Parents and gift shops want a battery toy dog that a child can take for a walk: it walks straight ahead by itself on its four legs, plays a tune, and its body glows red in time with the music. The child, aged three or over, holds it on a cord leash.

It is used indoors, on tables and hard floors with dust and hair about. The child starts and stops it with one switch. Children will hold a leg while it walks, twist the legs by hand and lift the dog by its leash. None of this may break the drive.

It runs on AA cells (IEC R6, up to 14.5 mm across and 50.5 mm long), which parents have at home. The cells may be reached only with a tool, and the fastener must stay with the toy. EN 71-1 and IEC 62115 apply.

The maker is a toy works with a toolroom, moulding and blow moulding shops, a small press shop, spraying and pad printing, sewing, soldering and assembly lines. Nearby suppliers offer castings, turned, headed and wire parts, springs, gears, electronics, motors, textiles and standard hardware.

| Item | Target or limit |
|---|---|
| Volume | 300,000 a year |
| Length, width, height | at most 190, 70, 150 mm |
| Mass with cells | at most 180 g |
| Supply | 3 V from AA cells |
| Drive power, walking | 1.2 W |
| Running time on fresh alkaline cells | 3 h |
| Walking speed on a smooth floor | at least 40 mm/s |
| Pull on any attached piece | 90 N |
| Leash, free length | at least 0.5 m |
| Leg held still, switch on | drive unharmed |

---

**What the walk and the child ask of it**

I aim for 163 g, or 1.6 N. If the paws grip with a friction of 0.5, the floor pushes back with 0.80 N in all. The child's hands are worse than walking: I take 50 N on one paw as the design load. The 3 V fixes two cells in series. At 1.2 W the motor draws 0.4 A, and lamps and sound add 0.06 A.

**Cells low, drive in the chest**

Two AA cells are the largest things inside. On end, with spring and contacts, they need 55 mm inside the walls, and a roof and a door besides. Behind the shoulders the trunk is 50 to 53 mm deep outside. The 70 mm limit on width lets the dog grow by a tenth, to 58 mm outside and 55 mm inside at best, so upright cells don't fit. They lie lengthwise, side by side, over a belly door. The motor sits crosswise above their front end, and the gears run down from it to a crankshaft at the shoulders, 46 mm above the floor.

**Two driven shoulders, two rocking hips**

A second crankshaft at the hips would lift the hind paws too, but it would pass straight through the cells. So only the forelegs ride on cranks. Each crank has a throw of 3 mm, and a fixed pin 12 mm above the shaft runs in a slot in the leg. The paw goes back while low and forward while raised: it swings about 14 mm each way and lifts 6 mm.

The hind legs rock on posts of the shell. A link from each crank takes a pin 13 mm above the post, which gives about ±13.5°. The cranks stand half a turn apart, so diagonal legs swing together. The hind paws don't lift; they drag on the forward swing. I accept that for the simpler rear end.

**Torque at the one driven axis**

Near its lowest point the forepaw moves 12.2 mm per radian of crank. Traction takes 0.80 N × 12.2 mm = 10 mN m. Lifting half the weight adds at most 0.80 N × 4.0 mm = 3 mN m. The need is about 13 mN m.

A bought 130-size motor gives 0.6 mN m at 8,000 rpm. A single worm stage of about 58:1 at 30 % efficiency would leave 10 mN m, which is too little. Three spur stages, 10:32, 8:32 and 8:36, make 57.6:1. At 60 % they give 0.6 × 57.6 × 0.6 = 20.7 mN m at 139 rpm.

The gears are module 0.5 in acetal, which runs well with little grease. The small pinions are profile shifted, for thicker roots. The compound gears turn on 1.5 mm steel pins; the 3 mm steel shaft runs in plain holes in the case.

**A held leg must slip**

Stalled on a stiff supply, the motor would put 2.5 × 57.6 × 0.6 = 86 mN m on the crank and stand there heating. So the output gear is free on the shaft, and a spring presses its grooves onto six V teeth of a dog that is fixed to the shaft. With 3.2 N, flanks of 45° at a mean radius of 5.1 mm and friction of 0.25, it holds 3.2 × 5.1 × 1.25 / 0.75 = 27 mN m. At full lift the spring gives 4.1 N and the clutch lets go at 35 mN m. The motor then draws about 0.6 A, with lamps and sound 0.66 A, under the 0.75 A that the resettable fuse holds. A leg that is forced round turns the shaft and not the gears.

At dead centre the clutch can't help. There, 50 N on a hind paw puts 50 × 46 / 13 = 177 N on the link's pin. This is a 5.6 mm tube with a 2.8 mm core, loaded 2.75 mm from the leg's rim, and sees about 30 MPa. That is near the yield of PP. The hip post takes 50 + 177 = 227 N, 2.7 mm from its root: 51 MPa if its steel screw bears nothing. The screw's share has to be worked out, and pin and post made stronger.

A forepaw is worse. With its crank about level, 50 N fore or aft turns the leg about the fixed pin and puts 50 × 58 / 12 = 242 N on the crank. The 3 mm shaft yields at about 110 N there, which is 23 N on the paw. Past that the crank soon leans on the shell, 0.4 mm away. Whether shaft and bearing survive this is to be tested. The shaft must be hardened, since it has to bear 242 / 110 = 2.2 times as much, and the cranks and bearings must be made to carry 242 N too.

**Links that must not buckle**

Each link is stamped from steel strip and nickel plated, 6 by 1.5 mm and 64.3 mm between centres. In acetal it would buckle as a free strut at about 11 N, while the slipping clutch can push with 35 / 3 = 12 N and more near dead centre. Guided by the saddle on the cell holder, 39.6 mm behind the shaft, its longest span would be about 40 mm and take some 30 N. A hand pushes harder: at dead centre, 30 × 13 / 46 = 8.5 N on a hind paw would buckle it. Steel is 75 times as stiff and takes 11 × 75 = 825 N even unguided, well above the 177 N from a hind paw. It also hands those 177 N on to the crank and its bearing. The pair weighs 8 g more than in acetal, and may wear the plastic pins faster. The saddle now only keeps the links on their pins.

**A shell that glows and closes**

A blow-moulded body would have no seam, but also no posts or bosses inside. At 300,000 a year, two injection moulded halves win. They are PP with walls of 1.4 mm, tough and thin enough to let two red LEDs, in nape and rump, shine through. The halves part on the dog's middle plane and leave the mould sideways. That rules the detail: the fur is shallow and keeps off steep places, and the crown is filled between the ears. The four legs are hollow PP mouldings, open on the inner side.

Three round pins through the gear case's lugs locate the halves. Five more pins along the seam keep it flush. The one at the tail is 93 mm from the middle lug, and if shrinkage scatters by 0.18 % it moves ±0.17 mm. A round hole with 0.1 mm of room takes up ±0.05 mm and would not close. So these holes are slots, 2.9 by 3.4 mm, that point at the middle lug.

**Black parts inside**

Cell holder and gear case are ABS, which shrinks little and keeps the gear centres. The holder also carries the sound board, the gearbox and the nut for the door. Contacts are stamped from steel strip and then nickel plated. The door hooks in with a tab and closes with an M2.5 screw that a washer on its neck keeps captive. It runs into a steel nut, since a thread cut in plastic wears with each change of cells.

**Sound, light and leads**

A 27 mm speaker sits behind 13 holes below the left ear. The chest switch cuts all current. There are ten soldered leads; the six that run forward lie in a clip on top of the gear case. None crosses a moving joint.

**Assembly and service**

The gearbox is built in its left case and closed with two screws. Links and cranks go on, and the cranks' D bores set the half turn. The gearbox is screwed to the holder, wired and tried on the bench. With its cranks level, the drive goes into the left half; speaker, switch, head lamp and tongue follow, then the right half with three screws. The legs follow, one screw each, then cells, door and leash. Two of the shell screws lie behind the right legs, so those come off first for a repair.

**Check against the brief**

- Volume: not shown. Moulding, stamping and heading suit 300,000 a year, but cavities and cycle times have to be worked out.
- Size: met, 169 long, 63 wide and 132 mm high, plus a few millimetres of rise at each step.
- Mass: open. The estimated 163 g is less than a tenth under 180 g, and a stronger crankshaft adds to it; the redrawn dog must be weighed.
- Supply and drive power: 3 V is met by two cells in series. The power isn't shown, as the 0.4 A was itself reckoned from 1.2 W; measure it on the walking dog.
- Running time: to be tested. 0.46 A × 3 h = 1.4 Ah is close to what alkaline cells give at this current.
- Speed: to be tested. Without slip it is 2 × 28 mm × 2.3 a second = 130 mm/s; with dragging hind paws I expect 50 to 120.
- Pull of 90 N: to be tested. The eyes' pegs should bear about 200 N. A child could choke on a loose tongue, so its hidden head is 3.5 mm thick. With 45 N at the tip of each 2 mm ear, 2.3 mm high, it sees 45 × 2 × 6 / (2.3 × 3.5²) = 19 MPa; at 1.6 mm it would see 92 MPa, three times the yield of PP. The lining that holds this head, legs, door, switch knob and leash hook are unproven.
- Leash: met. Of 0.7 m of cord, the loop at the hook and its knot take less than 0.2 m.
- Held leg: to be tested. The clutch limits the torque, but its wear is unknown.
- Legs twisted by hand: missed. The crankshaft yields at about 23 N on a forepaw, not 50 N; the shaft's hardness and the sizes of cranks and bearings have to be worked out for 242 N.
- Tool-only access and captive fastener: met as drawn, by a cross-recess screw whose 2.5 mm thread can't pass the washer's 1.9 mm hole.
- EN 71-1 and IEC 62115 as a whole: to be tested.
- Straight walk, tune and glow: to be tried on a sample, with its track measured and the light judged through the shell.
- Dust and hair: to be tested. A run among hair must show whether the crank windows need shields.
- Lifting by the leash: drive unharmed, as the hook pulls on the shell alone.

Weak spots: the link pins on the hind legs have hardly any reserve above 50 N at the paw, the hip posts rely on their screws there, and a forepaw forced with more than about 23 N may bend the crankshaft. The farthest shell screws, 106 mm apart, may scatter by ±0.19 mm and have ±0.20 mm of room. The bearings have no seals against hair, and a failed motor or speaker must be unsoldered.

Still to do, as the model below doesn't have the first:

1. Draw the crankshaft with its cranks and bearings anew, for 242 N, and strengthen the hind legs' link pins and hip posts.
2. Load every paw with 50 N both ways at dead centre, and pull every attached piece with 90 N.
3. Hold the release until all of them stand this.

design.py (build123d, millimetres) builds the pieces and their assembly, and ends with product, the parts list, where each made piece names the folder of its shop programs. Its other words: bodies: what moves as one, the first standing still; joins: how the copies of a body hold; joints: a tree, each at 0 in the pose drawn; holds_by: the pair that keeps a setting, or hand, or load; flexible: thin and springy; stops: copies that meet at the end of a range; loops: pins that close a linkage; couples: gears, screws, belts and cables; springs: their two ends; cables: drawn only; order: each copy with the way it comes from, and how far; show: about six seconds of the product at work; set: formed after fitting; along: threaded on before the wire is fixed; in_place: wound, tied or threaded where it sits; yearly: how many are made in a year; spec: the ratings, loads, sizes and flows of such a product; turn: leaves its place by turning; drives: what moves each axis; balances: it walks, flies, swims or balances. Part 1 of 2:

FILE: design.py
"""Walking, glowing toy husky on a cord leash.

Pieces are laid out with X forward, Y to the dog's left and the crankshaft at X = 0. STANCE then turns the whole dog to face -Y.
"""
import functools
import math

from build123d import *


WALL, RIB, DRAFT, LEAN = 1.4, 1.1, 0.6, 0.035  # shell wall, rib, draft in degrees, slope of the skin at the seam
THIN = 0.75  # the tip of a long rib, which draft thickens toward the skin
PLAY, SNUG, TIGHT = 0.2, 0.1, 0.06  # on diameter: running fit, locating fit, press fit
SLOPE = math.tan(math.radians(DRAFT))
FAR = 30  # from the seam to beyond the skin

# Rows of a sculpted body: upper point x, z; lower point x, z; half width; place of the widest line; fullness above, below
BODY = [
    (-85, 57.5, -85, 57.5, 0, 0.5, 2.2, 2.1),
    (-85, 67.5, -85, 47.5, 11, 0.5, 2.2, 2.1),
    (-79, 78.5, -79, 35, 21, 0.5, 2.3, 2.5),
    (-62, 83.5, -64, 30.5, 24, 0.47, 2.2, 2.9),
    (-45, 81, -47, 32.5, 22, 0.46, 2.1, 2.9),
    (-31, 80, -28, 27.5, 23, 0.45, 2.1, 3),
    (-20, 83, -4, 26, 24, 0.42, 2.2, 2.9),
    (-13, 88.5, 20, 34, 23.5, 0.43, 2.2, 2.7),
    (-8, 97, 28.5, 49.5, 22, 0.49, 2.2, 2.3),
    (-2, 105.5, 29, 65.5, 21, 0.55, 2.3, 2.2),
    (8, 112, 32, 73.5, 21, 0.54, 2.5, 2.3),
    (20, 114, 33.5, 74.5, 17.5, 0.46, 2.5, 2.2),
    (33, 112.5, 36, 75, 13, 0.42, 2.4, 2.1),
    (39, 102.5, 41, 75.5, 10.3, 0.45, 2.2, 2.1),
    (45, 101.5, 46.5, 75, 10, 0.53, 2.2, 2),
    (51, 100, 49.5, 77, 9.2, 0.6, 2.2, 2),
    (56.5, 97.5, 55, 85, 7, 0.6, 2.2, 2),
    (55.9, 92.5, 55.9, 92.5, 0, 0.6, 2.2, 2),
]
SWELLS = [(35, 106.5, 4.5, 3.5, 16), (34, 86, 6, 6, 12), (32, 101, 5.5, 4, -14)]  # brow, cheek, eye hollow: x, z, reach in x and z, per cent of width
NOSE = [(53.5, 99.2, 53.5, 99.2, 0, 0.5, 2, 2), (56, 98.7, 51, 99.7, 4, 0.5, 2, 2), (59.3, 95.8, 50, 97, 8, 0.5, 2.3, 2), (58, 91, 50, 92, 6.8, 0.5, 2.2, 2),
        (55.4, 86.9, 51, 88.5, 3, 0.5, 2, 2), (53.2, 87.7, 53.2, 87.7, 0, 0.5, 2, 2)]
TAIL = [(-64, 72, -64, 72, 0, 0.5, 2.2, 2.2), (-64, 76, -64, 68, 4, 0.5, 2.2, 2.2), (-74, 82.5, -72, 66, 6, 0.5, 2.2, 2.2), (-86, 84, -77, 64, 6.5, 0.5, 2.2, 2.2),
        (-98, 76, -79, 61, 7, 0.5, 2.2, 2.2), (-102.5, 63, -80, 55, 7, 0.5, 2.2, 2.2), (-100, 54, -86, 45, 6.5, 0.5, 2.2, 2.2), (-102, 49, -96, 38.5, 5, 0.5, 2.2, 2.2),
        (-106, 48, -106, 41, 3, 0.5, 2.2, 2.2), (-109, 48.5, -110.5, 45.5, 1.8, 0.5, 2.2, 2.2), (-109.7, 47, -109.7, 47, 0, 0.5, 2.2, 2.2)]
TONGUE = [(39, 84.7, 39, 84.7, 0, 0.5, 2.4, 2.4), (39, 85.5, 39, 83.9, 2.5, 0.5, 2.4, 2.4), (43, 85.6, 42.7, 83.2, 5, 0.5, 2.4, 2.4), (48, 84.4, 46.8, 82, 6, 0.5, 2.4, 2.4),
          (51.8, 81, 49.5, 79.6, 5.6, 0.5, 2.4, 2.4), (52.4, 77.2, 50.6, 76.6, 3, 0.5, 2.4, 2.4), (51.5, 76.9, 51.5, 76.9, 0, 0.5, 2.4, 2.4)]
# Legs hang from their pivot: front edge x, z; back edge x, z; thickness; then as above
FORELEG = [(1.5, 18.3, 1.5, 18.3, 0, 0.5, 2.2, 2.2), (7.5, 18.3, -4.5, 18.3, 6.5, 0.5, 2.3, 2.3), (14.5, 8.5, -11, 11, 11, 0.5, 2.3, 2.4), (15, -3, -12.5, -2, 12, 0.47, 2.3, 2.3),
           (12.5, -12, -14.5, -12, 11, 0.56, 2.4, 2), (9, -19, -8, -19.5, 10.5, 0.5, 2.5, 2.3), (9.5, -26, -5, -28, 10.5, 0.5, 2.6, 2.5), (10.5, -30.5, -2.5, -38, 10.5, 0.5, 2.8, 2.6),
           (12.5, -33, 1.5, -45.5, 11, 0.5, 3, 3), (15.5, -32, 8.5, -46.5, 12, 0.45, 3, 3.8), (21, -31.5, 15, -45.6, 12, 0.4, 3, 3.8), (25, -36.5, 21, -43.5, 8.5, 0.4, 3, 3.8), (22.6, -40.7, 22.6, -40.7, 0, 0.4, 3, 3.8)]
HINDLEG = [(1, 19.2, 1, 19.2, 0, 0.5, 2.2, 2.2), (7.5, 19.2, -5.5, 19.2, 6.5, 0.5, 2.3, 2.3), (13, 10.5, -14, 11, 11, 0.5, 2.3, 2.3), (16, -0.5, -16, 0.5, 12, 0.5, 2.3, 2.3),
           (11.5, -8.5, -21.5, -9, 11.5, 0.55, 2.4, 2), (5.5, -15, -12.5, -15.5, 10.5, 0.5, 2.6, 2.4), (3, -23, -9.5, -25, 10, 0.5, 2.7, 2.5), (3, -28.5, -7.5, -35, 10, 0.5, 2.8, 2.6),
           (6, -32.5, -7, -47, 11, 0.5, 3, 3), (9.5, -31.5, 2, -46.6, 12, 0.45, 3, 3.8), (14, -31.5, 10, -45, 12, 0.4, 3, 3.8), (18, -36, 15, -42.5, 8.5, 0.4, 3, 3.8), (16.2, -39.9, 16.2, -39.9, 0, 0.4, 3, 3.8)]
# Ear, level by level: z; inner edge x, y; outer edge x, y; depth of the cup; thickness
EAR = [(95, 24.5, 5, 11.5, 17, 3.3, 2.6), (103, 25, 5, 13, 19.3, 3.4, 2.6), (112, 25.5, 5.8, 15, 19.8, 3.4, 2.6), (121, 25.8, 7.8, 17.4, 19.1, 2.6, 2.5),
       (127, 25.7, 9.8, 19.8, 17.6, 1.4, 2.4), (130.3, 25.1, 11.8, 22, 15.8, 0.5, 2.1), (131.6, 24.3, 13.1, 23.1, 14.6, 0.1, 1.3)]
CROWN = [(4, 109.6), (16, 113.5), (27, 113.6)]  # arc of the flat ridge between the ears
# Pockets that core the nose, the ear's root and the tail's tip, each between two ellipses: y; centre x, z; half axes; tilt
POCKETS = [((-0.5, 52.5, 92.7, 3.5, 5, -8), (5.3, 52, 92.2, 2.2, 3.6, -8)),
           ((-0.5, 18, 109.2, 5.5, 3, 0), (10, 14.8, 108.8, 1, 3, 0)),
           ((-0.5, -102.5, 44.4, 5.6, 2.5, -20), (1.6, -102, 44.4, 3.8, 1.4, -20))]
MOUTH, MOUTH_R = (34.5, 85.8), 2.6
UPPER_LIP, LOWER_LIP = [(46, 86.3), (62, 87.2)], [(43, 82.6), (47.5, 80.3), (49.6, 76), (50, 70)]
STROKE, STEEPEST = (5.5, 0.8, 0.16, 1.4), 0.33  # fur: length, width, depth, pitch; least slope to the draw
TOES, CREASE = [(3, 11.55), (6, 11.2), (9, 10.65)], (1.5, 0.24)  # between the toes: y and last row; width and depth
NOSTRIL, NOSTRIL_D = (57.3, 93.6), 2.2  # open to the side, along the draw
EYE, EYE_FACING, EYE_D, EYE_SEAT = (31, 11.4, 101.5), (0.51, 0.81, 0.29), 4.6, 7.4
EYE_Y, EYE_PEG, EYE_GRIP, EYE_HEAD, EYE_HEAD_T = 10, 2.6, 3.4, 5, 1.1  # the solid peg is heat staked behind its boss, and bears a pull of 200 N
GATE, GATE_PAD = (-1.2, 27.2), 2.8  # the melt enters under the chest, and the gate is cut off at a small pad there
LEASH_EYE, LEASH_FOOT, LEASH_EYE_D, LEASH_HOLE, LEASH_EYE_T = (-23, 84), (-25.5, 80), 6.2, 2.4, 3

# Walking linkage
SHAFT, HIP = (0, 46), (-63, 46)
THROW, GUIDE_RISE, HIP_ARM, LINK = 3, 12, 13, 64.3
CRANK_ANGLE = -35  # the right crank pin, below straight ahead
GUIDE = (SHAFT[0], SHAFT[1] + GUIDE_RISE)
FLOOR_Y, LEG_Y, LINK_Y, LINK_T = 19, 19.4, 15.9, 1.5  # recess floor, rim of the legs; inner face and thickness of the links
PIN_D, HUB_D, HUB_L, LEG_WELL = 5, 9.4, 4.6, 7.2
GUIDE_D, GUIDE_FLATS, ARM_PIN_D, ARM_PIN_CORE, ECCENTRIC_D = 5.6, 2.4, 5.6, 2.8, 11.2  # both pins bear 50 N on a paw at dead centre
LINK_W, LINK_EYE, LEG_SCREW_L = 6, 1.4, 8  # shank of the link, rim of its eyes
WINDOW_D, CAP_D, CAP_T, THRUST_D = 12, 11.2, 1.3, 14  # the crank's cap fills its window and keeps the link against the gear case's thrust ring
CHANNEL = ARM_PIN_D / 2 + LINK_EYE + PLAY  # half the width of the channel that holds the link's rear eye behind its slot
FUNNEL, FUNNEL_PITCH = 3.4, 2.7  # ramps that lead the eye into that channel
PIN_END = LEG_Y + HUB_L + PLAY  # the leg screws bottom here, and leave the legs free
RECESSES = [(0.5, 42, 20.3, 26.6), (HIP[0], 42, 19, 25.5)]  # centre x, z and half axes

# Gear train, 57.6 : 1
MODULE, SHIFT, BACKLASH = 0.5, 0.35, 0.1
MOTOR_TEETH, WHEEL_TEETH, PINION_TEETH, OUTPUT_TEETH = 10, 32, 8, 36
SHAFT_D, SHAFT_L, GEAR_PIN_D, GEAR_PIN_L = 3, 34.4, 1.5, 14
FLAT, FLAT_L = 1, 5.5  # a flat at each end of the shaft, on opposite sides, sets the cranks half a turn apart: its distance from the axis, its length
WHEEL_W, COMPOUND_L, PINION_L, OUTPUT_W, OUTPUT_L = 2, 7.5, 3.5, 3.6, 6.6
WHEEL_GATE, GATE_WELL_D, GATE_WELL_DEPTH = 4, 3.4, 0.6  # a compound gear's gate, from its axis; a well keeps the stub under the face that runs on the case
FIRST_Y, SECOND_Y, OUTPUT_Y, MOTOR_Y, PINION_Y = 14, 8.8, 5.6, 10.2, 15.4  # the left face of each
CASE_WALL, CASE_DRAFT, CASE_Y, FLANGE, CRANK_Y = 1.2, 0.8, 9.1, 2.2, 11.1
CASE_BOSS, SPIGOT, HUB_BOSS, POST_D, PINION_ROOM = 7, 3.8, 6, 3.9, 7.4
MOTOR_D, MOTOR_FLATS, MOTOR_L, MOTOR_SHAFT, BELL_D, TAB_PITCH = 20.1, 15.1, 25, 2, 10, 6  # 130-size can motor
MOTOR_END = MOTOR_Y - MOTOR_L - 0.3

# Slip clutch: a spring presses the output gear, which is free on the shaft, onto the V teeth of a dog
# 3.2 N on flanks of 45 degrees hold 27 mN m, and 4.1 N at full lift let go at 35 mN m. Walking takes 20 at most; half-spent cells give 50 at a stall.
DOG_Y, DOG_L, DOG_D, DOG_T, DOG_HUB, DOG_POCKET = 8.7, 5, 13, 1.4, 4.8, 2  # left face and length of the hub; disc; depth of its pocket in the gear
DOG_TEETH, DOG_TOOTH_W, DOG_LIFT, DOG_ROOT = 6, 2, 0.6, 3.9
DOG_GATE = 6.1  # from the axis to a flat on the disc's rim, which keeps the gate's stub off the pocket's wall
COLLAR_Y, COLLAR_D, COLLAR_T = -5.8, 5.2, 1  # the spring's seat on the shaft
CLUTCH_SPRING_D, CLUTCH_WIRE, CLUTCH_FREE = 4.6, 0.45, 7
CLUTCH_SPRING_L = OUTPUT_Y - OUTPUT_L - COLLAR_Y


def polar(start, length, angle):
    return (start[0] + length * math.cos(math.radians(angle)), start[1] + length * math.sin(math.radians(angle)))


MESH_ANGLES = (102, 143, 180)  # crankshaft to second gear, to first gear, to motor
SECOND = polar(SHAFT, MODULE * (OUTPUT_TEETH + PINION_TEETH) / 2, MESH_ANGLES[0])
FIRST = polar(SECOND, MODULE * (WHEEL_TEETH + PINION_TEETH) / 2, MESH_ANGLES[1])
MOTOR = polar(FIRST, MODULE * (WHEEL_TEETH + MOTOR_TEETH) / 2, MESH_ANGLES[2])
CASE_LUGS = [((-33.5, 71), (-26, 69)), ((-1, 73.6), (-5, 68)), ((12.5, 39.2), (6, 42.5))]  # place, and where its web runs to
CASE_SCREWS = [((-33.3, 54.4), (-26, 56.5)), ((9.5, 64), (4, 60))]
LUG_PIN, LUG_POST, LUG_SEAT = 3, 6, FLANGE + SNUG / 2
BRIDGE_X, BRIDGE_Z, BRIDGE_W, BRIDGE_T = -39.6, 59.1, 6, 2  # the gearbox is screwed to the holder by this bridge: its middle, underside and section
CLIP_Z, CLIP_W, CLIP_H, LANE = 75.4, 6.8, 1.6, 1.05  # the leads' tunnel over the motor: its middle and section, and their pitch in it

# Fastening of the halves
SCREW_D, PILOT, CLEAR, BOSS_D, WELL_D, SEAT = 2.3, 1.8, 2.5, 5, 5.2, 1.5
SHELL_SCREWS = [(29.5, 79.3), (12.6, 54.4), (-73.6, 54)]
CHEEK_WEB = (31.8, 82.2)  # ties the cheek's boss to the lining of the mouth
SEAM_PINS, SEAM_PIN_D, SEAM_BOSS = [(22, 106.5), (46, 94), (19.5, 48), (-56, 75.5), (-92.5, 60)], 2.8, 4.8
SEAM_SLOT, SEAM_DATUM = 0.5, CASE_LUGS[1][0]  # the seam pins' sockets are so much longer than wide, and point at the gear case's middle pin

# Cells and their holder: AA, IEC R6, 14.5 x 50.5 at most
CELL_L, CELL_D, CELL_Y, CELL_Z = 50.3, 14.3, 7.3, 42.4
BAY_X, BAY_L, BAY_W, BAY_TOP, HOLDER_Z, HOLDER_WALL = -40.25, 55.7, 29.3, 49.7, 39, 1.1
BAY_REAR, BAY_FRONT, ROOF = BAY_X - BAY_L / 2, BAY_X + BAY_L / 2, BAY_TOP + HOLDER_WALL
BESIDE_Y = BAY_W / 2 + HOLDER_WALL + SNUG  # the ribs of the halves end here, beside the holder
TENONS, TENON_L, TENON_T = [(-58, 17.6), (-30, 19)], 9, 1.4  # x, and y of the tip
LINK_FINS, SADDLE_Z = (-52, BRIDGE_X), 49.4  # each link lies in a saddle under the bridge: its floor
SKIRT_Z, SKIRT_W = 36.8, 26  # the end walls reach down to here, as ramps that lead the cells past the contacts' feet
RIBBON_X, RIBBON_W, RIBBON_T, RIBBON_TAIL = -41, 8, 0.1, 16  # it draws the cells out
PLATE_T, PLATE_W, PLATE_H, DIMPLE_D, DIMPLE_H = 0.5, 9, 10.6, 2.5, 0.5
TAG_W, TAG_L, TAG_HOLE, TAG_RISE, TAG_BEND = 3, 4.8, 1.5, 0.7, 85  # the tag rises through the roof, and is bent over it by so many degrees
DIMPLE_Y, TAG_HOLE_Y = CELL_Z - BAY_TOP + PLATE_H, PLATE_H + TAG_L - TAG_W / 2  # from the foot of the plate
SPRING_D, SPRING_WIRE, SPRING_FREE = 5.6, 0.5, 7
SPRING_L = BAY_L - 2 * PLATE_T - DIMPLE_H - CELL_L
DOOR_W, DOOR_NOSE, DOOR_SCREW_X, DOOR_SEAT, DOOR_STOP = 31.6, 9, -7.6, 28.6, 29.9
DOOR_TAB_Z, DOOR_TAB_W = 34.7, 7.6
DOOR_LUG_W, DOOR_LUG_TOP, WING_Y = 8, 35.2, 7.6  # the holder's lug for the door screw; its wings stand on the belly
# The door screw is captive: its neck slides in a retaining washer, and leaves the thread room to back right out of the nut
CAPTIVE_D, CAPTIVE_L, CAPTIVE_THREAD, CAPTIVE_NECK, CAPTIVE_HEAD, CAPTIVE_PITCH = 2.5, 8, 3.4, 1.8, 4.5, 0.45
RETAINER_D, RETAINER_T = 4.4, 0.3
NUT_Z, NUT_FLATS, NUT_T = 33.7, 5, 2  # ISO 4032 M2.5

# Electrics
SWITCH, SWITCH_BOX, SWITCH_PITCH = (25.8, 61.9), (6.5, 6.7, 12.7), 4.7  # SS-12D10: middle of its front face, case, pins
KNOB, KNOB_OUT, SWITCH_TRAVEL = 3.9, 5, 2.2
SPEAKER, SPEAKER_Y, SPEAKER_D, SPEAKER_RIM, SPEAKER_T = (12.5, 87.5), 15, 27, 2, 5  # behind the sound holes
PAD_D, PAD_T, PAD_SQUEEZED, PAD_POST = 10, 1.5, 1, 7  # foam behind the speaker, and the tube that presses it
SOUND_HOLE, SOUND_RINGS = 1.1, [(0, 1, 0), (4.8, 6, 10), (10, 6, 5)]  # radius, count, first angle
SOUND_HOLES = [polar(SPEAKER, r, first + 360 * k / count) for r, count, first in SOUND_RINGS for k in range(count)]
HEAD_LED, LED_D, LED_FLANGE, LED_PITCH = (-5.6, 86.5), 5, 1, 2.54  # back of its flange
BOARD, BOARD_L, BOARD_W, BOARD_T = (-56.5, 0, 56.4), 26, 24, 1
BOARD_SCREW, BOARD_PIN, BOARD_LED = (3, 0), (-10, 0), (-5, 0)
PAD_X, PAD_PITCH, PAD_HOLE, CELL_PADS = 10.8, 2.54, 0.9, (-10.5, 7.3)
STEM_W, STEM_T, STEM_X, STEM_Z = 4, 1.5, 30.3, 84.75  # the tongue's stem and the face of its T head

# Leash
CORD_D, HOOK_WIRE, HOOK_L, HOOK_R, HOOK_EYE_R = 1.8, 0.9, 13, 2.6, 1.7
SLEEVE_L, SLEEVE_WALL, KNOT_R = 13, 0.3, 0.9
COIL, COIL_R = (14, -146), 38  # the rest of the 0.7 m of cord lies coiled on the floor


def side(y):
    """The plane of the dog's side view at y; its normal is -Y."""
    return Plane.XZ.offset(-y)


def peg(at, d, y0, y1, draft=DRAFT):
    """A round along Y at (x, z), d across at y0, that narrows toward y1 by the draft."""
    plane, length = Plane((at[0], y0, at[1]), z_dir=(0, y1 - y0, 0)), abs(y1 - y0)
    if not draft:
        return Solid.make_cylinder(d / 2, length, plane)
    return Solid.make_cone(d / 2, d / 2 - length * math.tan(math.radians(draft)), length, plane)


def rib(at, width, height, y0, y1, draft=DRAFT):
    """The same with a rectangle for its section."""
    less = 2 * abs(y1 - y0) * math.tan(math.radians(draft))
    return Solid.make_loft([Wire.make_rect(width - k, height - k, Plane((at[0], y, at[1]), (1, 0, 0), (0, -1, 0))) for k, y in ((0, y0), (less, y1))], ruled=True)


def pin(at, d, y0, y1, lead=0.3):
    """A pin along Y with a lead-in at y1."""
    neck = y1 - math.copysign(lead, y1 - y0)
    return peg(at, d, y0, neck).fuse(peg(at, d - 2 * abs(neck - y0) * SLOPE, neck, y1, 40))


def socket(at, d, y0, y1, lead=0.3, draft=DRAFT):
    """The room of a hole along Y with a lead-in at its mouth y0."""
    return peg(at, d, y0, y1, draft).fuse(peg(at, d + 2 * lead, y0, y0 + math.copysign(1.5 * lead, y1 - y0), 45))


def tube(at, d, inside, y0, depth=FAR):
    """A boss that runs from y0 to the wall, cored that deep."""
    return peg(at, d, y0, FAR, -DRAFT).cut(socket(at, inside, y0, y0 + depth, 0.2))


def cross(at, d, y0, y1=FAR, thick=RIB):
    """A post of two crossed ribs that runs from y0 toward the wall."""
    return rib(at, d, thick, y0, y1, -DRAFT).fuse(rib(at, thick, d, y0, y1, -DRAFT))


def seam_pin(at, root):
    """Two thin crossed ribs, rounded to the slot that they enter in the other half."""
    return cross(at, 2 * SEAM_PIN_D, -3.5, root + 1, THIN) & pin(at, SEAM_PIN_D + 2 * root * SLOPE, root, -3)


def seam_socket(at, lead=0.2):
    """An oblong boss with the slot for a seam pin. Along the slot the halves may shrink unlike; across it the pin keeps them flush"""
    slot = SEAM_PIN_D + SNUG
    with BuildPart() as part:
        for width, depth, draft, mode in ((SEAM_BOSS, FAR, -DRAFT, Mode.ADD), (slot, FAR, DRAFT, Mode.SUBTRACT), (slot + 2 * lead, 1.5 * lead, 45, Mode.SUBTRACT)):
            with BuildSketch(side(0)):
                with Locations(at):
                    SlotCenterToCenter(SEAM_SLOT, width, rotation=bearing(at, SEAM_DATUM))
            extrude(amount=-depth, taper=draft, mode=mode)
    return part.part


def pad_post(y1):
    """The thin tube that presses the speaker into its ring, through the foam."""
    tip = SPEAKER_T + PAD_SQUEEZED - SPEAKER_Y
    return peg(SPEAKER, PAD_POST, tip, y1, -0.5).cut(peg(SPEAKER, PAD_POST - 2 * THIN, tip, y1, 0.5))


def pocket(*sections):
    """A room along Y between two ellipses."""
    return Solid.make_loft([Wire([side(y) * Pos(x, z) * Rot(0, 0, tilt) * Edge.make_ellipse(a, b, start_angle=270, end_angle=270)]) for y, x, z, a, b, tilt in sections], ruled=True)


def lug(at, toward, d, y1, draft=DRAFT):
    """A round boss at its place, with a web toward that point."""
    with BuildPart() as part:
        with BuildSketch(side(0)):
            SlotCenterPoint(((at[0] + toward[0]) / 2, (at[1] + toward[1]) / 2), at, d)
        extrude(amount=-y1, taper=draft)
    return part.part


def blend(rows, t):
    """The row at t on the smooth curve that the rows guide, from the first row to the last."""
    ends = [[2 * a - b for a, b in zip(rows[i], rows[j])] for i, j in ((0, 1), (-1, -2))]
    rows, k = [ends[0], *rows, ends[1]], max(min(int(t), len(rows) - 2), 0)
    f = t - k
    weights = ((1 - f) ** 3, 3 * f**3 - 6 * f * f + 4, -3 * f**3 + 3 * f * f + 3 * f + 1, f**3)
    return [sum(w * v for w, v in zip(weights, column)) / 6 for column in zip(*rows[k:k + 4])]


def skin_point(rows, t, v):
    """The point of a sculpted body at row t; v runs round from the upper point (0) to the lower (1)."""
    x1, z1, x0, z0, width, mid, upper, lower = blend(rows, t)
    c, s = math.cos(math.pi * v), math.sin(math.pi * v)
    n = upper if c > 0 else lower
    k = (abs(c) ** n + abs(s) ** n) ** (-1 / n)
    f = mid + k * c * (1 - mid if c > 0 else mid) * (1 - LEAN * k * abs(s))
    x, z = x0 + (x1 - x0) * f, z0 + (z1 - z0) * f
    swell = sum(g / 100 * math.exp(-((x - a) / p) ** 2 - ((z - b) / q) ** 2) for a, b, p, q, g in SWELLS) if rows is BODY else 0
    return Vector(x, k * s * width * (1 + swell), z)


def skin_normal(rows, t, v, reach=0.1):
    """The outward normal there."""
    along = skin_point(rows, t + reach, v) - skin_point(rows, t - reach, v)
    across = skin_point(rows, t, v + reach / 5) - skin_point(rows, t, v - reach / 5)
    return along.cross(across).normalized() * (-1 if rows is TAIL else 1)


def sculpt(rows, wall=0, short=(0.12, 0.12), steps=4, around=48, past=0):
    """The left half of a sculpted body, or with wall the room inside it. It ends so many rows short of its poles, and reaches so far past Y = 0."""
    first, last = short[0], len(rows) - 1 - short[1]
    count, turns, grid = round((last - first) * steps), [j / around for j in range(around + 1)], []
    for i in range(count + 1):
        t = first + (last - first) * i / count
        ring = [skin_point(rows, t, v) - Vector(0, (past + wall / 10) * (2 * v - 1) ** 6, 0) for v in turns]
        if wall:
            ring = [p - skin_normal(rows, t, v) * wall for p, v in zip(ring, turns)]
        if i in (0, count):
            ring = [p.project_to_plane(Plane(ring[0], z_dir=(ring[-1] - ring[0]).cross(Vector(0, 1, 0)))) for p in ring]
        grid.append(ring)
    skin = Face.make_surface_from_array_of_points(grid, tol=0.04, min_deg=3, max_deg=3)
    ends, rims = (lambda edges: (edges[:2], edges[2:]))(skin.edges().sort_by(lambda e: (e @ 0.5).Y, reverse=True))
    chords = [Edge.make_line(e @ 0, e @ 1) for e in ends]
    return Solid(Shell([skin, *(Face(Wire([e, c])) for e, c in zip(ends, chords)), Face(Wire([*rims, *chords]))])).fix()


def fur(skin, last=1):
    """Strokes that lie along a sculpted face, spread evenly up to that share of its length. Each is its two rims and its keel.
    They keep off the face's edges, and off places that are too steep to leave the mould."""
    (length, width, depth, pitch), surface = STROKE, skin.geom_adaptor()
    border = [tuple(edge @ (k / steps)) for edge in skin.edges() for steps in [int(edge.length / 0.7) + 1] for k in range(steps + 1)]
    along, taken, strokes = [k / 4 - 1 for k in range(9)], [], []

    def at(u, v):
        return Vector(surface.Value(u, v))

    for k in range(int(skin.area * 1.2)):
        u, v = last * (k * 0.7549 % 1), k * 0.5698 % 1
        p = at(u, v)
        lie, across = (at(u + 1e-4, v) - p) * 1e4, (at(u, v + 1e-4) - p) * 1e4
        n = lie.cross(across)
        du, dv, n = length / 2 / lie.length, width / 2 * lie.length / n.length, n.normalized() * math.copysign(1, n.Y)
        if n.Y < STEEPEST or not du < u < 1 - du or any(abs(u - a) < du + da and abs(v - b) < (dv + db) * pitch / width * (1 - 0.5 * abs(u - a) / (du + da)) for a, b, da, db in taken):
            continue
        keel, close = [at(u + f * du, v) for f in along], [Vector(q) for centre in [tuple(p)] for q in border if math.dist(q, centre) < length]
        if (p - (keel[0] + keel[-1]) / 2).length > 0.6 or any((q - r).length < width + 0.2 for q in close for r in keel):
            continue
        taken.append((u, v, du, dv))
        if skin.is_inside(p, 0.01):
            rims = [[at(u + f * du, v + way * dv * (1 - f * f)) for f in along] for way in (1, -1)]
            strokes.append([Edge.make_spline(points, parameters=along) for points in (*rims, [q - n * depth * (1 - f * f) for q, f in zip(keel, along)])])
    return strokes


def engraved(solid, *coats):
    """The solid with each coat of fur strokes sunk into the face on which it lies."""
    faces = list(solid.faces())
    for strokes in coats:
        skin = next(f for f in faces if f.geom_type == GeomType.BSPLINE and f.is_inside(strokes[0][0] @ 0, 0.01))
        faces.remove(skin)
        faces.append(skin.make_holes([Wire([a, b]) for a, b, _ in strokes]))
        faces += [Face.make_surface_from_curves(rim, keel) for *rims, keel in strokes for rim in rims]
    return Solid(Shell(faces))


def skin_at(solid, point):
    return solid.faces().filter_by(GeomType.BSPLINE).sort_by_distance(point)[0]


def crease(rows, first, last, y):
    """The cutter for a round groove that runs along a sculpted body at that Y, and fades at both ends."""
    width, depth = CREASE
    r, rings = width**2 / (8 * depth) + depth / 2, []
    for k, sink in enumerate((-0.4, 0.7, 1, 1, 1, 0.7, -0.4)):
        t = first + (last - first) * k / 6
        v = min((j / 400 for j in range(200)), key=lambda v: abs(skin_point(rows, t, v).Y - y))
        p, n = skin_point(rows, t, v), skin_normal(rows, t, v)
        rings.append(Wire.make_circle(r, Plane(p + n * (r - sink * depth), x_dir=n, z_dir=n.cross(Vector(0, 1, 0)))))
    return Solid.make_loft(rings)


@functools.cache
def trunk(wall=0):
    return sculpt(BODY, wall, short=(0.3, 1.4) if wall else (0.12, 0.3), steps=5, past=0.15)


def ear_outline(z, x0, y0, x1, y1, cup, thick):
    """Ten points round one level of the ear: the hollow front from the inner edge outward, then the back."""
    a, b = Vector(x0, y0, z), Vector(x1, y1, z)
    along = (b - a).normalized()
    back, lip = Vector(-along.Y, along.X), min(thick / 3, (b - a).length / 8)
    front = [a + along * lip, *(a + (b - a) * f + back * cup * k for f, k in ((0.27, 0.6), (0.5, 1), (0.73, 0.6))), b - along * lip]
    behind = [a + (b - a) * f + back * (cup * k + thick * m) for f, k, m in ((0.78, 0.7, 0.85), (0.5, 1, 1), (0.22, 0.7, 0.85))]
    return [a - along * 0.3 * lip + back * 0.3 * thick, *front, b + along * 0.3 * lip + back * 0.3 * thick, *behind]


def ear_levels():
    return [Edge.make_spline(ear_outline(*row), periodic=True, parameters=list(range(11))) for row in EAR]


@functools.cache
def ear():
    """A cupped blade, thin enough to pack through the head's wall."""
    skin = Face.make_surface_from_array_of_points([[level @ (k / 60) for k in range(61)] for level in ear_levels()], tol=0.02, min_deg=3, max_deg=3)
    ends = skin.edges().sort_by(Axis.Z)
    return Solid(Shell([skin, Face(Wire([ends[0]])), Face(Wire([ends[-1]]))])).fix()


@functools.cache
def ear_shadow():
    """All that lies between the ear and the seam. Below the crown it is filled, so that the half leaves its mould."""
    outlines = []
    for row, level in zip(EAR, ear_levels()):
        points = [level @ (k / 80) for k in range(80)]
        front, rear = max(points, key=lambda p: p.X) - Vector(0.25, 0, 0), min(points, key=lambda p: p.X) + Vector(0.25, 0, 0)
        middle = [(ear_outline(*row)[face] + ear_outline(*row)[back]) / 2 for face, back in ((2, 9), (3, 8))]
        flare = 0.1 + (EAR[-1][0] - row[0]) / 100
        feet = [Vector(rear.X - flare * rear.Y * 0.7, -0.6, row[0]), Vector(front.X + 0.05 * front.Y, -0.6, row[0])]
        outlines.append(Wire.make_polygon([front, *middle, rear, *feet]))
    return Solid.make_loft(outlines)


@functools.cache
def under_crown():
    with BuildPart() as part:
        for y in (-1, FAR):
            rise = y * math.tan(math.radians(1))
            with BuildSketch(side(y)):
                with BuildLine():
                    ridge = ThreePointArc(*[(x, z + rise) for x, z in CROWN])
                    Polyline(ridge @ 1, (CROWN[2][0], EAR[0][0] + 2), (CROWN[0][0], EAR[0][0] + 2), ridge @ 0)
                make_face()
        loft(ruled=True)
    return part.part


def mouth(wall=0):
    """The open mouth, with a round corner; with wall, its lining too."""
    with BuildPart() as part:
        for y in (-1, FAR):
            grow = wall + y * math.tan(math.radians(1.5))
            top, bottom = polar(MOUTH, MOUTH_R + grow, 80), polar(MOUTH, MOUTH_R + grow, 265)
            upper = [(x, z + grow) for x, z in UPPER_LIP]
            lower = [(x - grow * k, z - grow * (1 - k * k) ** 0.5) for (x, z), k in zip(LOWER_LIP, (0.2, 0.7, 1, 1))]
            with BuildSketch(side(y)):
                with BuildLine():
                    ThreePointArc(top, polar(MOUTH, MOUTH_R + grow, 180), bottom)
                    Spline(bottom, *lower)
                    Polyline(lower[-1], (upper[-1][0], lower[-1][1]), upper[-1])
                    Spline(upper[-1], upper[0], top)
                make_face()
        loft(ruled=True)
    return part.part


def recesses(wall=0):
    """The flank recesses, in which the legs swing; with wall, their lining too."""
    return [Solid.make_loft([Wire([side(y) * Pos(x, z) * Edge.make_ellipse(a + wall + k, b + wall + k, start_angle=270, end_angle=270)]) for y, k in ((FLOOR_Y - wall, 0), (FAR, 0.4))], ruled=True) for x, z, a, b in RECESSES]


def door_outline(gap=0):
    """The belly opening seen from below, less gap all round. Its ends close in from the seam, for draft."""
    with BuildSketch(Plane.XY.offset(20)) as outline:
        half, nose, rear, front, tip = DOOR_W / 2 - gap, DOOR_NOSE / 2 - gap, BAY_REAR - 0.3 + gap, BAY_FRONT + 0.3 - gap, DOOR_SCREW_X + DOOR_NOSE / 2 - gap
        corners = [(rear + 0.3, half), (front - 0.3, half), (front, nose), (tip - 0.1, nose)]
        Polygon((tip, 0), *corners[::-1], (rear, 0), *[(x, -y) for x, y in corners], align=None)
        fillet([v for v in outline.vertices() if abs(v.Y) > 1], 1)
    return outline.sketch


def eye_seat(wall=0):
    """The shallow seat round the eye; with wall, its lining too."""
    return Solid.make_cone(EYE_SEAT / 2 - 0.7 + wall / 2, EYE_SEAT / 2 + 2.3 + 2 * wall, 2 + wall, Plane(EYE, z_dir=EYE_FACING).offset(-0.4 - wall))


def hip_ribs():
    """Behind the hip pin: a boss for its screw, a ring whose top is the ledge for the link's eye, and spokes, of which one spans the recess"""
    ring, axis = 2 * (HIP_ARM - CHANNEL), Axis((HIP[0], 0, HIP[1]), (0, 1, 0))
    spokes = [rib(HIP, ring - RIB, RIB, BESIDE_Y, FLOOR_Y, -DRAFT).rotate(axis, angle) for angle in (45, 135)]
    return [peg(HIP, BOSS_D, BESIDE_Y, FLOOR_Y, -DRAFT), peg(HIP, ring, BESIDE_Y, FLOOR_Y, -DRAFT).cut(peg(HIP, ring - 2 * RIB, BESIDE_Y, FLOOR_Y)),
            *spokes, rib(HIP, 2 * RECESSES[1][2] + WALL, RIB, BESIDE_Y, FAR, -DRAFT)]


def funnel():
    """Three ramps below and three above the path of the link's rear eye. They lead it behind its slot as the halves close, and keep it there for the leg's pin"""
    ramps = []
    for x in (-FUNNEL_PITCH, 0, FUNNEL_PITCH):
        for way in (1, -1):
            edge = HIP[1] + math.sqrt((HIP_ARM + way * CHANNEL) ** 2 - (abs(x) - way * 0.5) ** 2) - SNUG * (way < 0)
            back = HIP[1] + HIP_ARM + way * (CHANNEL + FUNNEL + SNUG)
            sections = []
            for y, face in ((BESIDE_Y - FUNNEL, back - way * 0.5), (BESIDE_Y + SNUG, edge), (FLOOR_Y, edge)):
                grow = 2 * (y - BESIDE_Y) * SLOPE
                sections.append(Wire.make_rect(1 + grow, abs(back - face) + grow, Plane((HIP[0] + x, y, (back + face) / 2), (1, 0, 0), (0, -1, 0))))
            ramps.append(Solid.make_loft(sections, ruled=True))
    return ramps


@functools.cache
def half_outside():
    """The skin of a body half, solid; it reaches a little past the seam."""
    with BuildPart() as part:
        add(trunk())
        add([sculpt(TAIL, past=0.1), sculpt(NOSE, past=0.05), ear()])
        add(ear_shadow() & under_crown())
        add(rib((GATE[0], GATE[1] + WALL / 2), GATE_PAD, WALL, -0.3, GATE_PAD / 2, 2))
        add(Pos(0, -0.3) * lug(LEASH_EYE, LEASH_FOOT, LEASH_EYE_D, LEASH_EYE_T / 2 + 0.3, 5))
        add([mouth(), *recesses(), peg(NOSTRIL, NOSTRIL_D, 2.2, FAR, -3)], mode=Mode.SUBTRACT)
        add(eye_seat(), mode=Mode.SUBTRACT)
        add(pin(GUIDE, GUIDE_D, FLOOR_Y - 0.5, LEG_Y + 2.5, 0.4) & rib(GUIDE, 2 * GUIDE_D, GUIDE_FLATS, FLOOR_Y - 1, LEG_Y + 3))
        add(pin(HIP, PIN_D, FLOOR_Y - 0.5, PIN_END))
    return part.part


@functools.cache
def half_room():
    """The room in a body half, with the bosses and ribs that both halves have"""
    with BuildPart() as part:
        add(trunk(WALL))
        add(sculpt(TAIL, WALL, short=(0.6, 2.6), past=0.05))
        add([pocket(*sections) for sections in POCKETS])
        add([mouth(WALL), *recesses(WALL), eye_seat(WALL)], mode=Mode.SUBTRACT)
        add(peg(EYE[::2], EYE_HEAD + 0.4, EYE_Y - EYE_GRIP, FAR, -DRAFT), mode=Mode.SUBTRACT)
        add(hip_ribs() + funnel(), mode=Mode.SUBTRACT)
        # a rib backs the guide pin, and a shelf in the belly carries the wing of the holder's lug
        add([rib(GUIDE, 2 * GUIDE_D + 2, RIB, BESIDE_Y, FLOOR_Y, -DRAFT), rib((DOOR_SCREW_X, DOOR_STOP - SNUG - 1), 2, 2, -1, FAR / 2, -DRAFT)], mode=Mode.SUBTRACT)
        # two ribs take the ends of the switch, and two mortises the holder's tenons
        add([rib((SWITCH[0] + 1, SWITCH[1] + way * SWITCH_BOX[2] / 2), 2 * SWITCH_BOX[0] + 4.4, 2, -1, FAR, -0.5) for way in (1, -1)], mode=Mode.SUBTRACT)
        add([rib((x, HOLDER_Z + TENON_T / 2), TENON_L + 2 * RIB + PLAY, TENON_T + 2 * RIB + PLAY, BESIDE_Y, FAR, -DRAFT) for x, _ in TENONS], mode=Mode.SUBTRACT)
        # two ribs take the head lamp's flange between them; one is notched for its body, the other for its leads
        front, rear = [(HEAD_LED[0] + LED_FLANGE / 2 + way * (LED_FLANGE + PLAY + 1) / 2, HEAD_LED[1]) for way in (1, -1)]
        notches = Solid.make_cylinder((LED_D + PLAY) / 2, 2, Plane((front[0] - 1, 0, front[1]), (0, -1, 0), (1, 0, 0))), rib(rear, 2, LED_PITCH + 1, 0.35, -2, -2)
        add([rib(at, 1, LED_D + 2 * RIB + 0.4, -1, FAR, -0.5).cut(notch) for at, notch in zip((front, rear), notches)], mode=Mode.SUBTRACT)
    return part.part


@functools.cache
def half_features(hand):
    """For the left or right half: its room, what stands out over the seam, holes made from inside, notches at the seam, holes made from outside."""
    proud, inner = [], [rib((SWITCH[0] - SWITCH_BOX[0] / 2, SWITCH[1]), SWITCH_BOX[0] + PLAY, SWITCH_BOX[2] + PLAY, (SWITCH_BOX[1] + PLAY) / 2, -1, -DRAFT),
                        *[rib((x, HOLDER_Z + TENON_T / 2), TENON_L + PLAY, TENON_T + PLAY, y + PLAY, BAY_W / 2, -DRAFT) for x, y in TENONS],
                        *[rib((x, HOLDER_Z + TENON_T / 2), TENON_L + PLAY + 1, TENON_T + PLAY + 1, BESIDE_Y - SNUG, BESIDE_Y + 0.5, 45) for x, _ in TENONS]]
    notches = [Solid.extrude(door_outline().face(), (0, 0, HOLDER_Z - 20)),
               rib((SWITCH[0] + 3, SWITCH[1]), 6, KNOB + SWITCH_TRAVEL + 4 * PLAY, KNOB / 2 + PLAY, -1, -2),
               rib((STEM_X + 1.5, STEM_Z), 5, STEM_T + SNUG, STEM_W / 2 + SNUG / 2, -1, -0.5)]
    with BuildPart() as swing:  # the slot in which the hind leg's link pin swings; its ends stop a leg that is forced
        with BuildSketch(side(FLOOR_Y + 0.1)):
            SlotArc(Edge.make_three_point_arc(*[polar(HIP, HIP_ARM, 90 + a) for a in (-14, 0, 14)]), ARM_PIN_D + 0.7)
        extrude(amount=WALL + 0.4)
    outer = [swing.part, peg(SHAFT, WINDOW_D, FLOOR_Y - WALL - 0.3, FAR, -2), socket(HIP, PILOT + 0.05, PIN_END, BESIDE_Y - 0.3, 0.2),
             peg(LEASH_EYE, LEASH_HOLE, -0.5, 2, -5), peg(EYE[::2], EYE_D + SNUG, EYE_Y, FAR, -2), socket(EYE[::2], EYE_PEG + 0.15, EYE_Y, EYE_Y - EYE_GRIP - 0.3, 0.15)]
    with BuildPart() as room:
        add(half_room())
        if hand == "left":
            add([tube(at, 2 * SCREW_D, PILOT + 0.05, 0, depth=17) for at in SHELL_SCREWS] + [seam_socket(at) for at in SEAM_PINS], mode=Mode.SUBTRACT)
            add([cross(at, LUG_POST, LUG_SEAT).fuse(peg(at, LUG_PIN + 0.04, LUG_SEAT, FAR, -DRAFT)) for at, _ in CASE_LUGS], mode=Mode.SUBTRACT)
            add(peg(SPEAKER, SPEAKER_D + 2 * RIB, SPEAKER_Y - SPEAKER_RIM, FAR, -DRAFT).cut(peg(SPEAKER, SPEAKER_D + PLAY, SPEAKER_Y, 0, -DRAFT), peg(SPEAKER, SPEAKER_D - 1.4, SPEAKER_Y, FAR + 1)), mode=Mode.SUBTRACT)
            proud += [pin(at, LUG_PIN + 0.04, LUG_SEAT, -FLANGE - 2.5) for at, _ in CASE_LUGS]
            outer += [peg(at, SOUND_HOLE, SPEAKER_Y + 1.5, FAR, -1) for at in SOUND_HOLES]
        else:
            add([peg(at, WELL_D + 2 * RIB - 0.3, -1, FAR, -DRAFT) for at in SHELL_SCREWS], mode=Mode.SUBTRACT)
            add([tube(at, LUG_PIN + SNUG + 2 * RIB + 0.1, LUG_PIN + SNUG, LUG_SEAT) for at, _ in CASE_LUGS] + [seam_pin(at, FAR) for at in SEAM_PINS], mode=Mode.SUBTRACT)
            add([pad_post(FAR), peg(CHEEK_WEB, 3.2, -1, FAR, -DRAFT)], mode=Mode.SUBTRACT)
            proud += [pad_post(0), *[seam_pin(at, 1) for at in SEAM_PINS]]
            outer += [peg(at, WELL_D - 0.3, SEAT, FAR, -DRAFT).fuse(peg(at, CLEAR, 0, SEAT, 0)) for at in SHELL_SCREWS]
    return room.part, proud, inner, notches, outer


@functools.cache
def body_half(hand):
    """The half before its fur is sunk, and the fur of its trunk and tail."""
    room, proud, inner, notches, outer = half_features(hand)
    with BuildPart() as part:
        add(half_outside())
        split(bisect_by=Plane.XZ, keep=Keep.BOTTOM)
        add(room, mode=Mode.SUBTRACT)
        add(proud)
        add(inner + notches + outer, mode=Mode.SUBTRACT)
    return part.part, *[fur(skin_at(part.part, skin_point(rows, 5, 0.5))) for rows in (BODY, TAIL)]


def make_left_half():
    return engraved(*body_half("left"))


def make_right_half():
    return mirror(engraved(*body_half("right")), Plane.XZ)


@functools.cache
def leg_features(which):
    """A left leg about its pivot, rim at Y = 0: its skin, its room, what stands out over the rim, and its screw well."""
    rows = FORELEG if which == "fore" else HINDLEG
    arm, arm_end = (0, HIP_ARM), LINK_Y - LEG_Y - 1.8
    arm_core = peg(arm, ARM_PIN_CORE, arm_end - 0.1, FAR / 2)
    proud = [] if which == "fore" else [pin(arm, ARM_PIN_D, 1, arm_end, 0.7).cut(arm_core)]
    with BuildPart() as room:
        add(sculpt(rows, WALL, short=(0.3, 0.3)))
        add(peg((0, 0), HUB_D, -1, FAR / 2, -DRAFT), mode=Mode.SUBTRACT)
        if which == "fore":  # two ribs make the slot for the guide pin, and each is propped against the leg's wall
            for x in (way * (GUIDE_D + PLAY + RIB + 0.05) / 2 for way in (1, -1)):
                add([rib((x, GUIDE_RISE), RIB, 2 * GUIDE_RISE - 4, -1, FAR / 2, -0.5), rib((x + math.copysign(6, x), GUIDE_RISE), 12, RIB, -1, FAR / 2, -0.5)], mode=Mode.SUBTRACT)
        else:  # the link's pin stands on two crossed ribs
            post = peg(arm, ARM_PIN_D + 0.4, -1, FAR / 2, -DRAFT).fuse(rib(arm, RIB, 2 * HIP_ARM - 6, -1, FAR / 2, -0.5), rib(arm, FAR, RIB, -1, FAR / 2, -0.5))
            add(post.cut(arm_core), mode=Mode.SUBTRACT)
    with BuildPart() as skin:
        add(sculpt(rows))
        add([crease(rows, 9, last, y) for y, last in TOES], mode=Mode.SUBTRACT)
    return skin.part, room.part, proud, [peg((0, 0), LEG_WELL, HUB_L, FAR / 2, -1), socket((0, 0), PIN_D + PLAY, 0, HUB_L)]


@functools.cache
def leg(which):
    """The leg before its fur is sunk, and the fur, which ends above the paw."""
    skin, room, proud, holes = leg_features(which)
    with BuildPart() as part:
        add(skin)
        add([room, *holes], mode=Mode.SUBTRACT)
        if proud:
            add(proud)
    return part.part, fur(part.faces().sort_by(SortBy.AREA)[-1], last=0.62)


def make_left_foreleg():
    return engraved(*leg("fore"))


def make_right_foreleg():
    return mirror(engraved(*leg("fore")), Plane.XZ)


def make_left_hindleg():
    return engraved(*leg("hind"))


def make_right_hindleg():
    return mirror(engraved(*leg("hind")), Plane.XZ)


def make_tongue():
    blade = sculpt(TONGUE, short=(0.3, 0.2))
    with BuildPart() as part:
        add([blade, blade.mirror(Plane.XZ)])
        add(crease(TONGUE, 1.8, 5.1, 0), mode=Mode.SUBTRACT)
        for way in (1, -1):  # stem and T head
            add(rib((STEM_X + 1, STEM_Z), 4, STEM_T, 0, way * STEM_W / 2, 0.5))
            add(rib((STEM_X + 7.6, STEM_Z), 10.4, STEM_T - 0.1, 0, way * (STEM_W - 0.8), 0.5))
            add(rib((STEM_X - 1.75, STEM_Z), 3.5, STEM_T + 0.8, 0, way * STEM_W, 0.5))  # bears a pull of 90 N
    return part.part


def eye_bead(*stem):
    """The bead on a stem; the stem's outline runs from the axis out and up to the bead's back."""
    with BuildPart() as part:
        with BuildSketch(Plane.XZ):
            with BuildLine():
                r = EYE_D / 2
                Polyline((0, 2.8), *stem, (EYE_PEG / 2, 0), (r, 0), (r, 0.5))
                RadiusArc((r, 0.5), (0, 2.8), -r)
            make_face()
        revolve(axis=Axis.Z)
    return part.part


def eye_blank():
    """The eye as it is moulded: the tail of its peg holds the stuff for the head."""
    end = -EYE_GRIP - EYE_HEAD_T * (EYE_HEAD / EYE_PEG) ** 2
    return eye_bead((0, end), (EYE_PEG / 2 - 0.4, end), (EYE_PEG / 2 + end * SLOPE, end + 0.3))


def make_eye():
    r, end = EYE_HEAD / 2, -EYE_GRIP - EYE_HEAD_T
    return eye_bead((0, end), (r - 0.6, end), (r, end + 0.6), (r, -EYE_GRIP), (EYE_PEG / 2 - EYE_GRIP * SLOPE, -EYE_GRIP))


def door_mortise():
    """The upright prism that cuts the door out of the belly."""
    return Solid.extrude_taper(door_outline(PLAY).face(), (0, 0, HOLDER_Z - 20), 0.5)


@functools.cache
def door_features():
    """Ribs, lips, screw boss and tab of the battery door, and its screw well"""
    with BuildPart() as inside:
        with BuildSketch(Plane.XY.offset(DOOR_STOP)):
            with Locations((DOOR_SCREW_X, 0)):
                Circle(CAPTIVE_HEAD / 2 + PLAY + RIB)
        extrude(amount=-5, taper=-1)
        with BuildSketch(Plane.XY.offset(CELL_Z - CELL_D / 2 - PLAY)):  # the cells lie on these ribs
            with Locations((BAY_FRONT - 6, 0), (BAY_X + 6, 0)):
                Rectangle(0.9, DOOR_W)
        extrude(amount=-10, taper=-1)
        with BuildSketch(Plane.XY.offset(HOLDER_Z - SNUG)):  # a lip along each side seats on the holder's rim
            with Locations(*[(BAY_X - 1.5, way * (BAY_W / 2 + 0.85)) for way in (1, -1)]):
                Rectangle(BAY_L - 7, 2)
        extrude(amount=-10, taper=-1)
        with BuildSketch(Plane.XY.offset(SKIRT_Z - SNUG)):
            with Locations((BAY_REAR + 0.4, 0)):
                Rectangle(2.8, DOOR_TAB_W)
        extrude(amount=-5, taper=-1)
    with BuildPart() as tab:  # it lies between the belly and the holder's skirt
        with BuildSketch(Plane.XY.offset(DOOR_TAB_Z)):
            with Locations((BAY_REAR - 0.4, 0)):
                Rectangle(3.6, DOOR_TAB_W - 0.2)
        extrude(amount=SKIRT_Z - SNUG - DOOR_TAB_Z, taper=1)
    with BuildPart() as well:
        with BuildSketch(Plane.XY.offset(DOOR_SEAT)):
            with Locations((DOOR_SCREW_X, 0)):
                Circle(CAPTIVE_HEAD / 2 + PLAY)
        extrude(amount=-8, taper=-1)
        with Locations((DOOR_SCREW_X, 0, DOOR_SEAT)):
            Cylinder((CAPTIVE_D + PLAY) / 2, 2 * (DOOR_STOP - DOOR_SEAT))
    return inside.part, tab.part, well.part


def make_door():
    inside, tab, well = door_features()
    with BuildPart() as part:
        add(trunk() & door_mortise())
        add(trunk(WALL).cut(inside), mode=Mode.SUBTRACT)
        split(bisect_by=Plane.XZ, keep=Keep.BOTTOM)
        mirror(about=Plane.XZ)
        add(tab)
        add(well, mode=Mode.SUBTRACT)
    return part.part


def contact_slots():
    """Each contact plate: the x of its back, the way that it faces, its middle and its width."""
    return [(BAY_REAR, 1, CELL_Y, PLATE_W), (BAY_REAR, 1, -CELL_Y, PLATE_W), (BAY_FRONT, -1, 0, PLATE_W + 2 * CELL_Y)]

@functools.cache
def bay():
    """The room for two AA cells, with a ramp at each end and the slots for their contacts"""
    depth, slot, lip = BAY_TOP - HOLDER_Z, PLATE_T + PLAY, PLATE_T + PLAY + 1.2
    with BuildPart() as part:
        for z, length in ((SKIRT_Z, BAY_L + 0.4), (HOLDER_Z, BAY_L - 2 * lip + 0.2)):
            with BuildSketch(Plane.XY.offset(z)):
                with Locations((BAY_X, 0)):
                    Rectangle(length, BAY_W + 0.2)
        loft(ruled=True)
        extrude(part.faces().sort_by(Axis.Z)[-1], amount=depth, taper=0.5)
        with BuildSketch(Plane.XY.offset(BAY_TOP)):
            for x, way, y, width in contact_slots():
                with Locations((x + way * slot / 2, y)):
                    Rectangle(slot, width + PLAY)
        extrude(amount=SKIRT_Z - BAY_TOP, taper=-DRAFT)
        with BuildSketch(Plane.XY.offset(SKIRT_Z)):
            for x, way, y, width in contact_slots():
                with Locations((x + way * (lip + 0.5) / 2, y)):
                    Rectangle(lip, width - 1.8)
        extrude(amount=BAY_TOP - SKIRT_Z, taper=DRAFT)
        with BuildSketch(Plane.XY.offset(BAY_TOP)):  # a rib parts the cells, with a gap for the ribbon
            with Locations((BAY_X, 0)):
                Rectangle(BAY_L - 8, RIB)
            with Locations((RIBBON_X, 0)):
                Rectangle(RIBBON_W + 1, 2 * RIB, mode=Mode.SUBTRACT)
        extrude(amount=-3.2, taper=1, mode=Mode.SUBTRACT)
        with BuildSketch(Plane.XY.offset(BAY_TOP)):  # the tags pass the roof
            with Locations(*[(x + way * 0.4, y) for x, way, y, _ in contact_slots()]):
                Rectangle(0.8, TAG_W + 0.4)
        extrude(amount=HOLDER_WALL)
    return part.part


def under_saddles():
    """The wedges under the two saddles, which keep them clear of the belly."""
    with BuildPart() as part:
        with BuildSketch(Plane.YZ.offset(BRIDGE_X)):
            for way in (1, -1):
                Polygon(*[(way * (BESIDE_Y + y), HOLDER_Z + z) for y, z in ((0, 0), (4, 0), (4, 4))][::way], align=None)
        extrude(amount=BRIDGE_W / 2, both=True)
    return part.part


def saddles():
    """On each side of the holder, a lip outside the link and the web that ties it to the wall and is the link's floor"""
    with BuildPart() as part:
        with BuildSketch(Plane.XY.offset(HOLDER_Z)):
            with Locations(*[(BRIDGE_X, way * (LINK_Y + LINK_T + SNUG + 0.7)) for way in (1, -1)]):
                Rectangle(BRIDGE_W - 1, 1.4)
        extrude(amount=BRIDGE_Z - HOLDER_Z, taper=0.5)
        with BuildSketch(Plane.XY.offset(HOLDER_Z)):
            with Locations(*[(BRIDGE_X, way * (LINK_Y + LINK_T / 2)) for way in (1, -1)]):
                Rectangle(RIB + 0.1, 2 * LINK_T)
        extrude(amount=SADDLE_Z - HOLDER_Z, taper=0.5)
        add(under_saddles(), mode=Mode.SUBTRACT)
    return part.part


def door_lug():
    """The lug for the door screw's nut. Two gussets tie it to the front wall and cradle the gear case; two wings pass a pull on the door to the belly"""
    back, half = BAY_FRONT + PLAY, DOOR_LUG_W / 2
    with BuildPart() as part:
        with BuildSketch(Plane.XY.offset(DOOR_LUG_TOP)):
            with Locations(*[((back + DOOR_SCREW_X) / 2 + 0.2, way * (half - 0.5)) for way in (1, -1)]):
                Rectangle(DOOR_SCREW_X - back, 1)
            with Locations((back + 0.7, 0)):
                Rectangle(1.4, DOOR_LUG_W)
        extrude(amount=CELL_Z - DOOR_LUG_TOP - 1, taper=0.5)
        with BuildSketch(Plane.XY.offset(DOOR_LUG_TOP)):
            with Locations((DOOR_SCREW_X, 0)):
                Circle(half - 0.1)
                Rectangle(RIB + 0.2, 2 * WING_Y)
            with Locations(((back + DOOR_SCREW_X) / 2 + 0.2, 0)):
                Rectangle(DOOR_SCREW_X - back + 0.4, DOOR_LUG_W)
        extrude(amount=DOOR_STOP - DOOR_LUG_TOP, taper=DRAFT)
        chamfer(part.edges().filter_by(Axis.X).group_by(Axis.Z)[0].filter_by(lambda e: abs(e.center().Y) > WING_Y - 1), 0.5)
        add(peg(SHAFT, 2 * (tip_radius(OUTPUT_TEETH) + CASE_WALL + 0.7), -half - 1, half + 1, 0), mode=Mode.SUBTRACT)
        with BuildSketch(Plane.XY.offset(NUT_Z)):
            with Locations((DOOR_SCREW_X, 0)):
                RegularPolygon((NUT_FLATS + SNUG) / 2, 6, major_radius=False, rotation=30)
        extrude(amount=NUT_T, taper=-DRAFT, mode=Mode.SUBTRACT)
        with Locations(Plane((DOOR_SCREW_X, 0, DOOR_STOP), z_dir=(0, 0, -1))):  # a recess for the washer, and a funnel that leads the screw to the nut
            CounterBoreHole((CAPTIVE_D + PLAY) / 2, RETAINER_D / 2 + PLAY, RETAINER_T + PLAY, NUT_Z - DOOR_STOP)
            CounterSinkHole((CAPTIVE_D + PLAY) / 2, RETAINER_D / 2 - SNUG, NUT_Z - DOOR_STOP, 26)
    return part.part


def make_holder():
    """The holder for the cells, which also carries the gearbox, the board and the door's nut"""
    width, screw, dowel = BAY_W + 2 * HOLDER_WALL, *[(BOARD[0] + x, y) for x, y in (BOARD_SCREW, BOARD_PIN)]
    length, up = BAY_L + 2 * HOLDER_WALL + 0.1, (Align.CENTER, Align.CENTER, Align.MIN)
    with BuildPart() as part:
        with BuildSketch(Plane.XY.offset(HOLDER_Z)):
            with Locations((BAY_X, 0)):
                RectangleRounded(length, width, 1.5)
        extrude(amount=ROOF - HOLDER_Z, taper=0.5)
        with BuildSketch(Plane.XY.offset(HOLDER_Z)):  # skirts
            with Locations((BAY_X, 0)):
                Rectangle(length, SKIRT_W)
        extrude(amount=SKIRT_Z - HOLDER_Z, taper=0.5)
        with BuildSketch(Plane.XY.offset(HOLDER_Z)):  # tenons for the body halves
            for x, y in TENONS:
                with Locations((x, 0)):
                    RectangleRounded(TENON_L, 2 * y, 0.8)
        extrude(amount=TENON_T, taper=1)
        with BuildSketch(Plane.XY.offset(ROOF)):  # fins keep the links on their pins
            with Locations(*[(x, way * (width / 2 - 0.85)) for x in LINK_FINS for way in (1, -1)]):
                Rectangle(BRIDGE_W, 1.3)
        extrude(amount=BRIDGE_Z - ROOF, taper=0.8)
        with BuildSketch(Plane.XY.offset(ROOF)):  # posts for the board
            with Locations(screw):
                Circle(BOSS_D / 2)
            with Locations(dowel):
                Circle(1.8)
        extrude(amount=BOARD[2] - ROOF, taper=1)
        with Locations((*dowel, BOARD[2])):
            Cone(1, 0.8, 2 * BOARD_T, align=up)
        with Locations((BRIDGE_X, 0, ROOF)):  # the post for the gearbox's bridge, and its spigot
            Cone(BOSS_D / 2 + 0.1, BOSS_D / 2, BRIDGE_Z - ROOF, align=up)
        with Locations((BRIDGE_X, 0, BRIDGE_Z)):
            Cone(SPIGOT / 2, SPIGOT / 2 - 0.15, 0.9, align=up)
        add([saddles(), door_lug()])
        add(bay(), mode=Mode.SUBTRACT)
        for at, top in ((screw, BOARD[2]), ((BRIDGE_X, 0), BRIDGE_Z + 0.9)):
            with BuildSketch(Plane((*at, top))):
                Circle(PILOT / 2 + 0.03)
            extrude(amount=ROOF - top, taper=DRAFT, mode=Mode.SUBTRACT)
    return part.part


def plate_outline(width):
    """Corners x, y and radius of a contact plate with its tag, which stands on Y = 0."""
    w, t, top = width / 2, TAG_W / 2, PLATE_H + TAG_L
    return [(-w, 0, 0.4), (w, 0, 0.4), (w, PLATE_H, 0.8), (t, PLATE_H, 0.3), (t, top, 1), (-t, top, 1), (-t, PLATE_H, 0.3), (-w, PLATE_H, 0.8)]


def contact_blank(width, dimples):
    """A contact as it leaves the die. A dimple meets a cell's button, or centres a spring"""
    with BuildPart() as part:
        with BuildSketch() as flat:
            corners = plate_outline(width)
            Polygon(*[c[:2] for c in corners], align=None)
            for x, y, r in corners:
                fillet(flat.vertices().sort_by_distance((x, y, 0))[0], r)
            with Locations((0, TAG_HOLE_Y)):
                Circle(TAG_HOLE / 2, mode=Mode.SUBTRACT)
        extrude(amount=PLATE_T)
        for z, mode in ((PLATE_T, Mode.ADD), (0, Mode.SUBTRACT)):
            with Locations(*[(x, DIMPLE_Y, z) for x in dimples]):
                Cone(DIMPLE_D / 2 + DIMPLE_H, DIMPLE_D / 2, DIMPLE_H, align=(Align.CENTER, Align.CENTER, Align.MIN), mode=mode)
    return part.part


def contact_plate(width, dimples):
    """The contact as it sits, with its tag bent over the holder's roof"""
    blank, root = contact_blank(width, dimples), PLATE_H + TAG_RISE
    bend, allowance = Axis((0, root, 2 * PLATE_T), (1, 0, 0)), math.radians(TAG_BEND) * 1.5 * PLATE_T
    with BuildPart() as part:
        add(blank.split(side(root)))
        revolve(part.faces().sort_by(Axis.Y)[-1], bend, TAG_BEND)
        add(blank.split(side(root + allowance), Keep.BOTTOM).translate((0, -allowance, 0)).rotate(bend, TAG_BEND))
    return part.part


def make_end_contact():
    return contact_plate(PLATE_W, [0])


def make_bridge_contact():
    return contact_plate(PLATE_W + 2 * CELL_Y, [-CELL_Y, CELL_Y])


def coil(d, wire, length):
    with BuildPart() as part:
        with BuildSketch():
            Circle(d / 2)
            Circle(d / 2 - wire, mode=Mode.SUBTRACT)
        extrude(amount=length)
    return part.part


def make_cell_spring():
    return coil(SPRING_D, SPRING_WIRE, SPRING_L)


def make_clutch_spring():
    return coil(CLUTCH_SPRING_D, CLUTCH_WIRE, CLUTCH_SPRING_L)
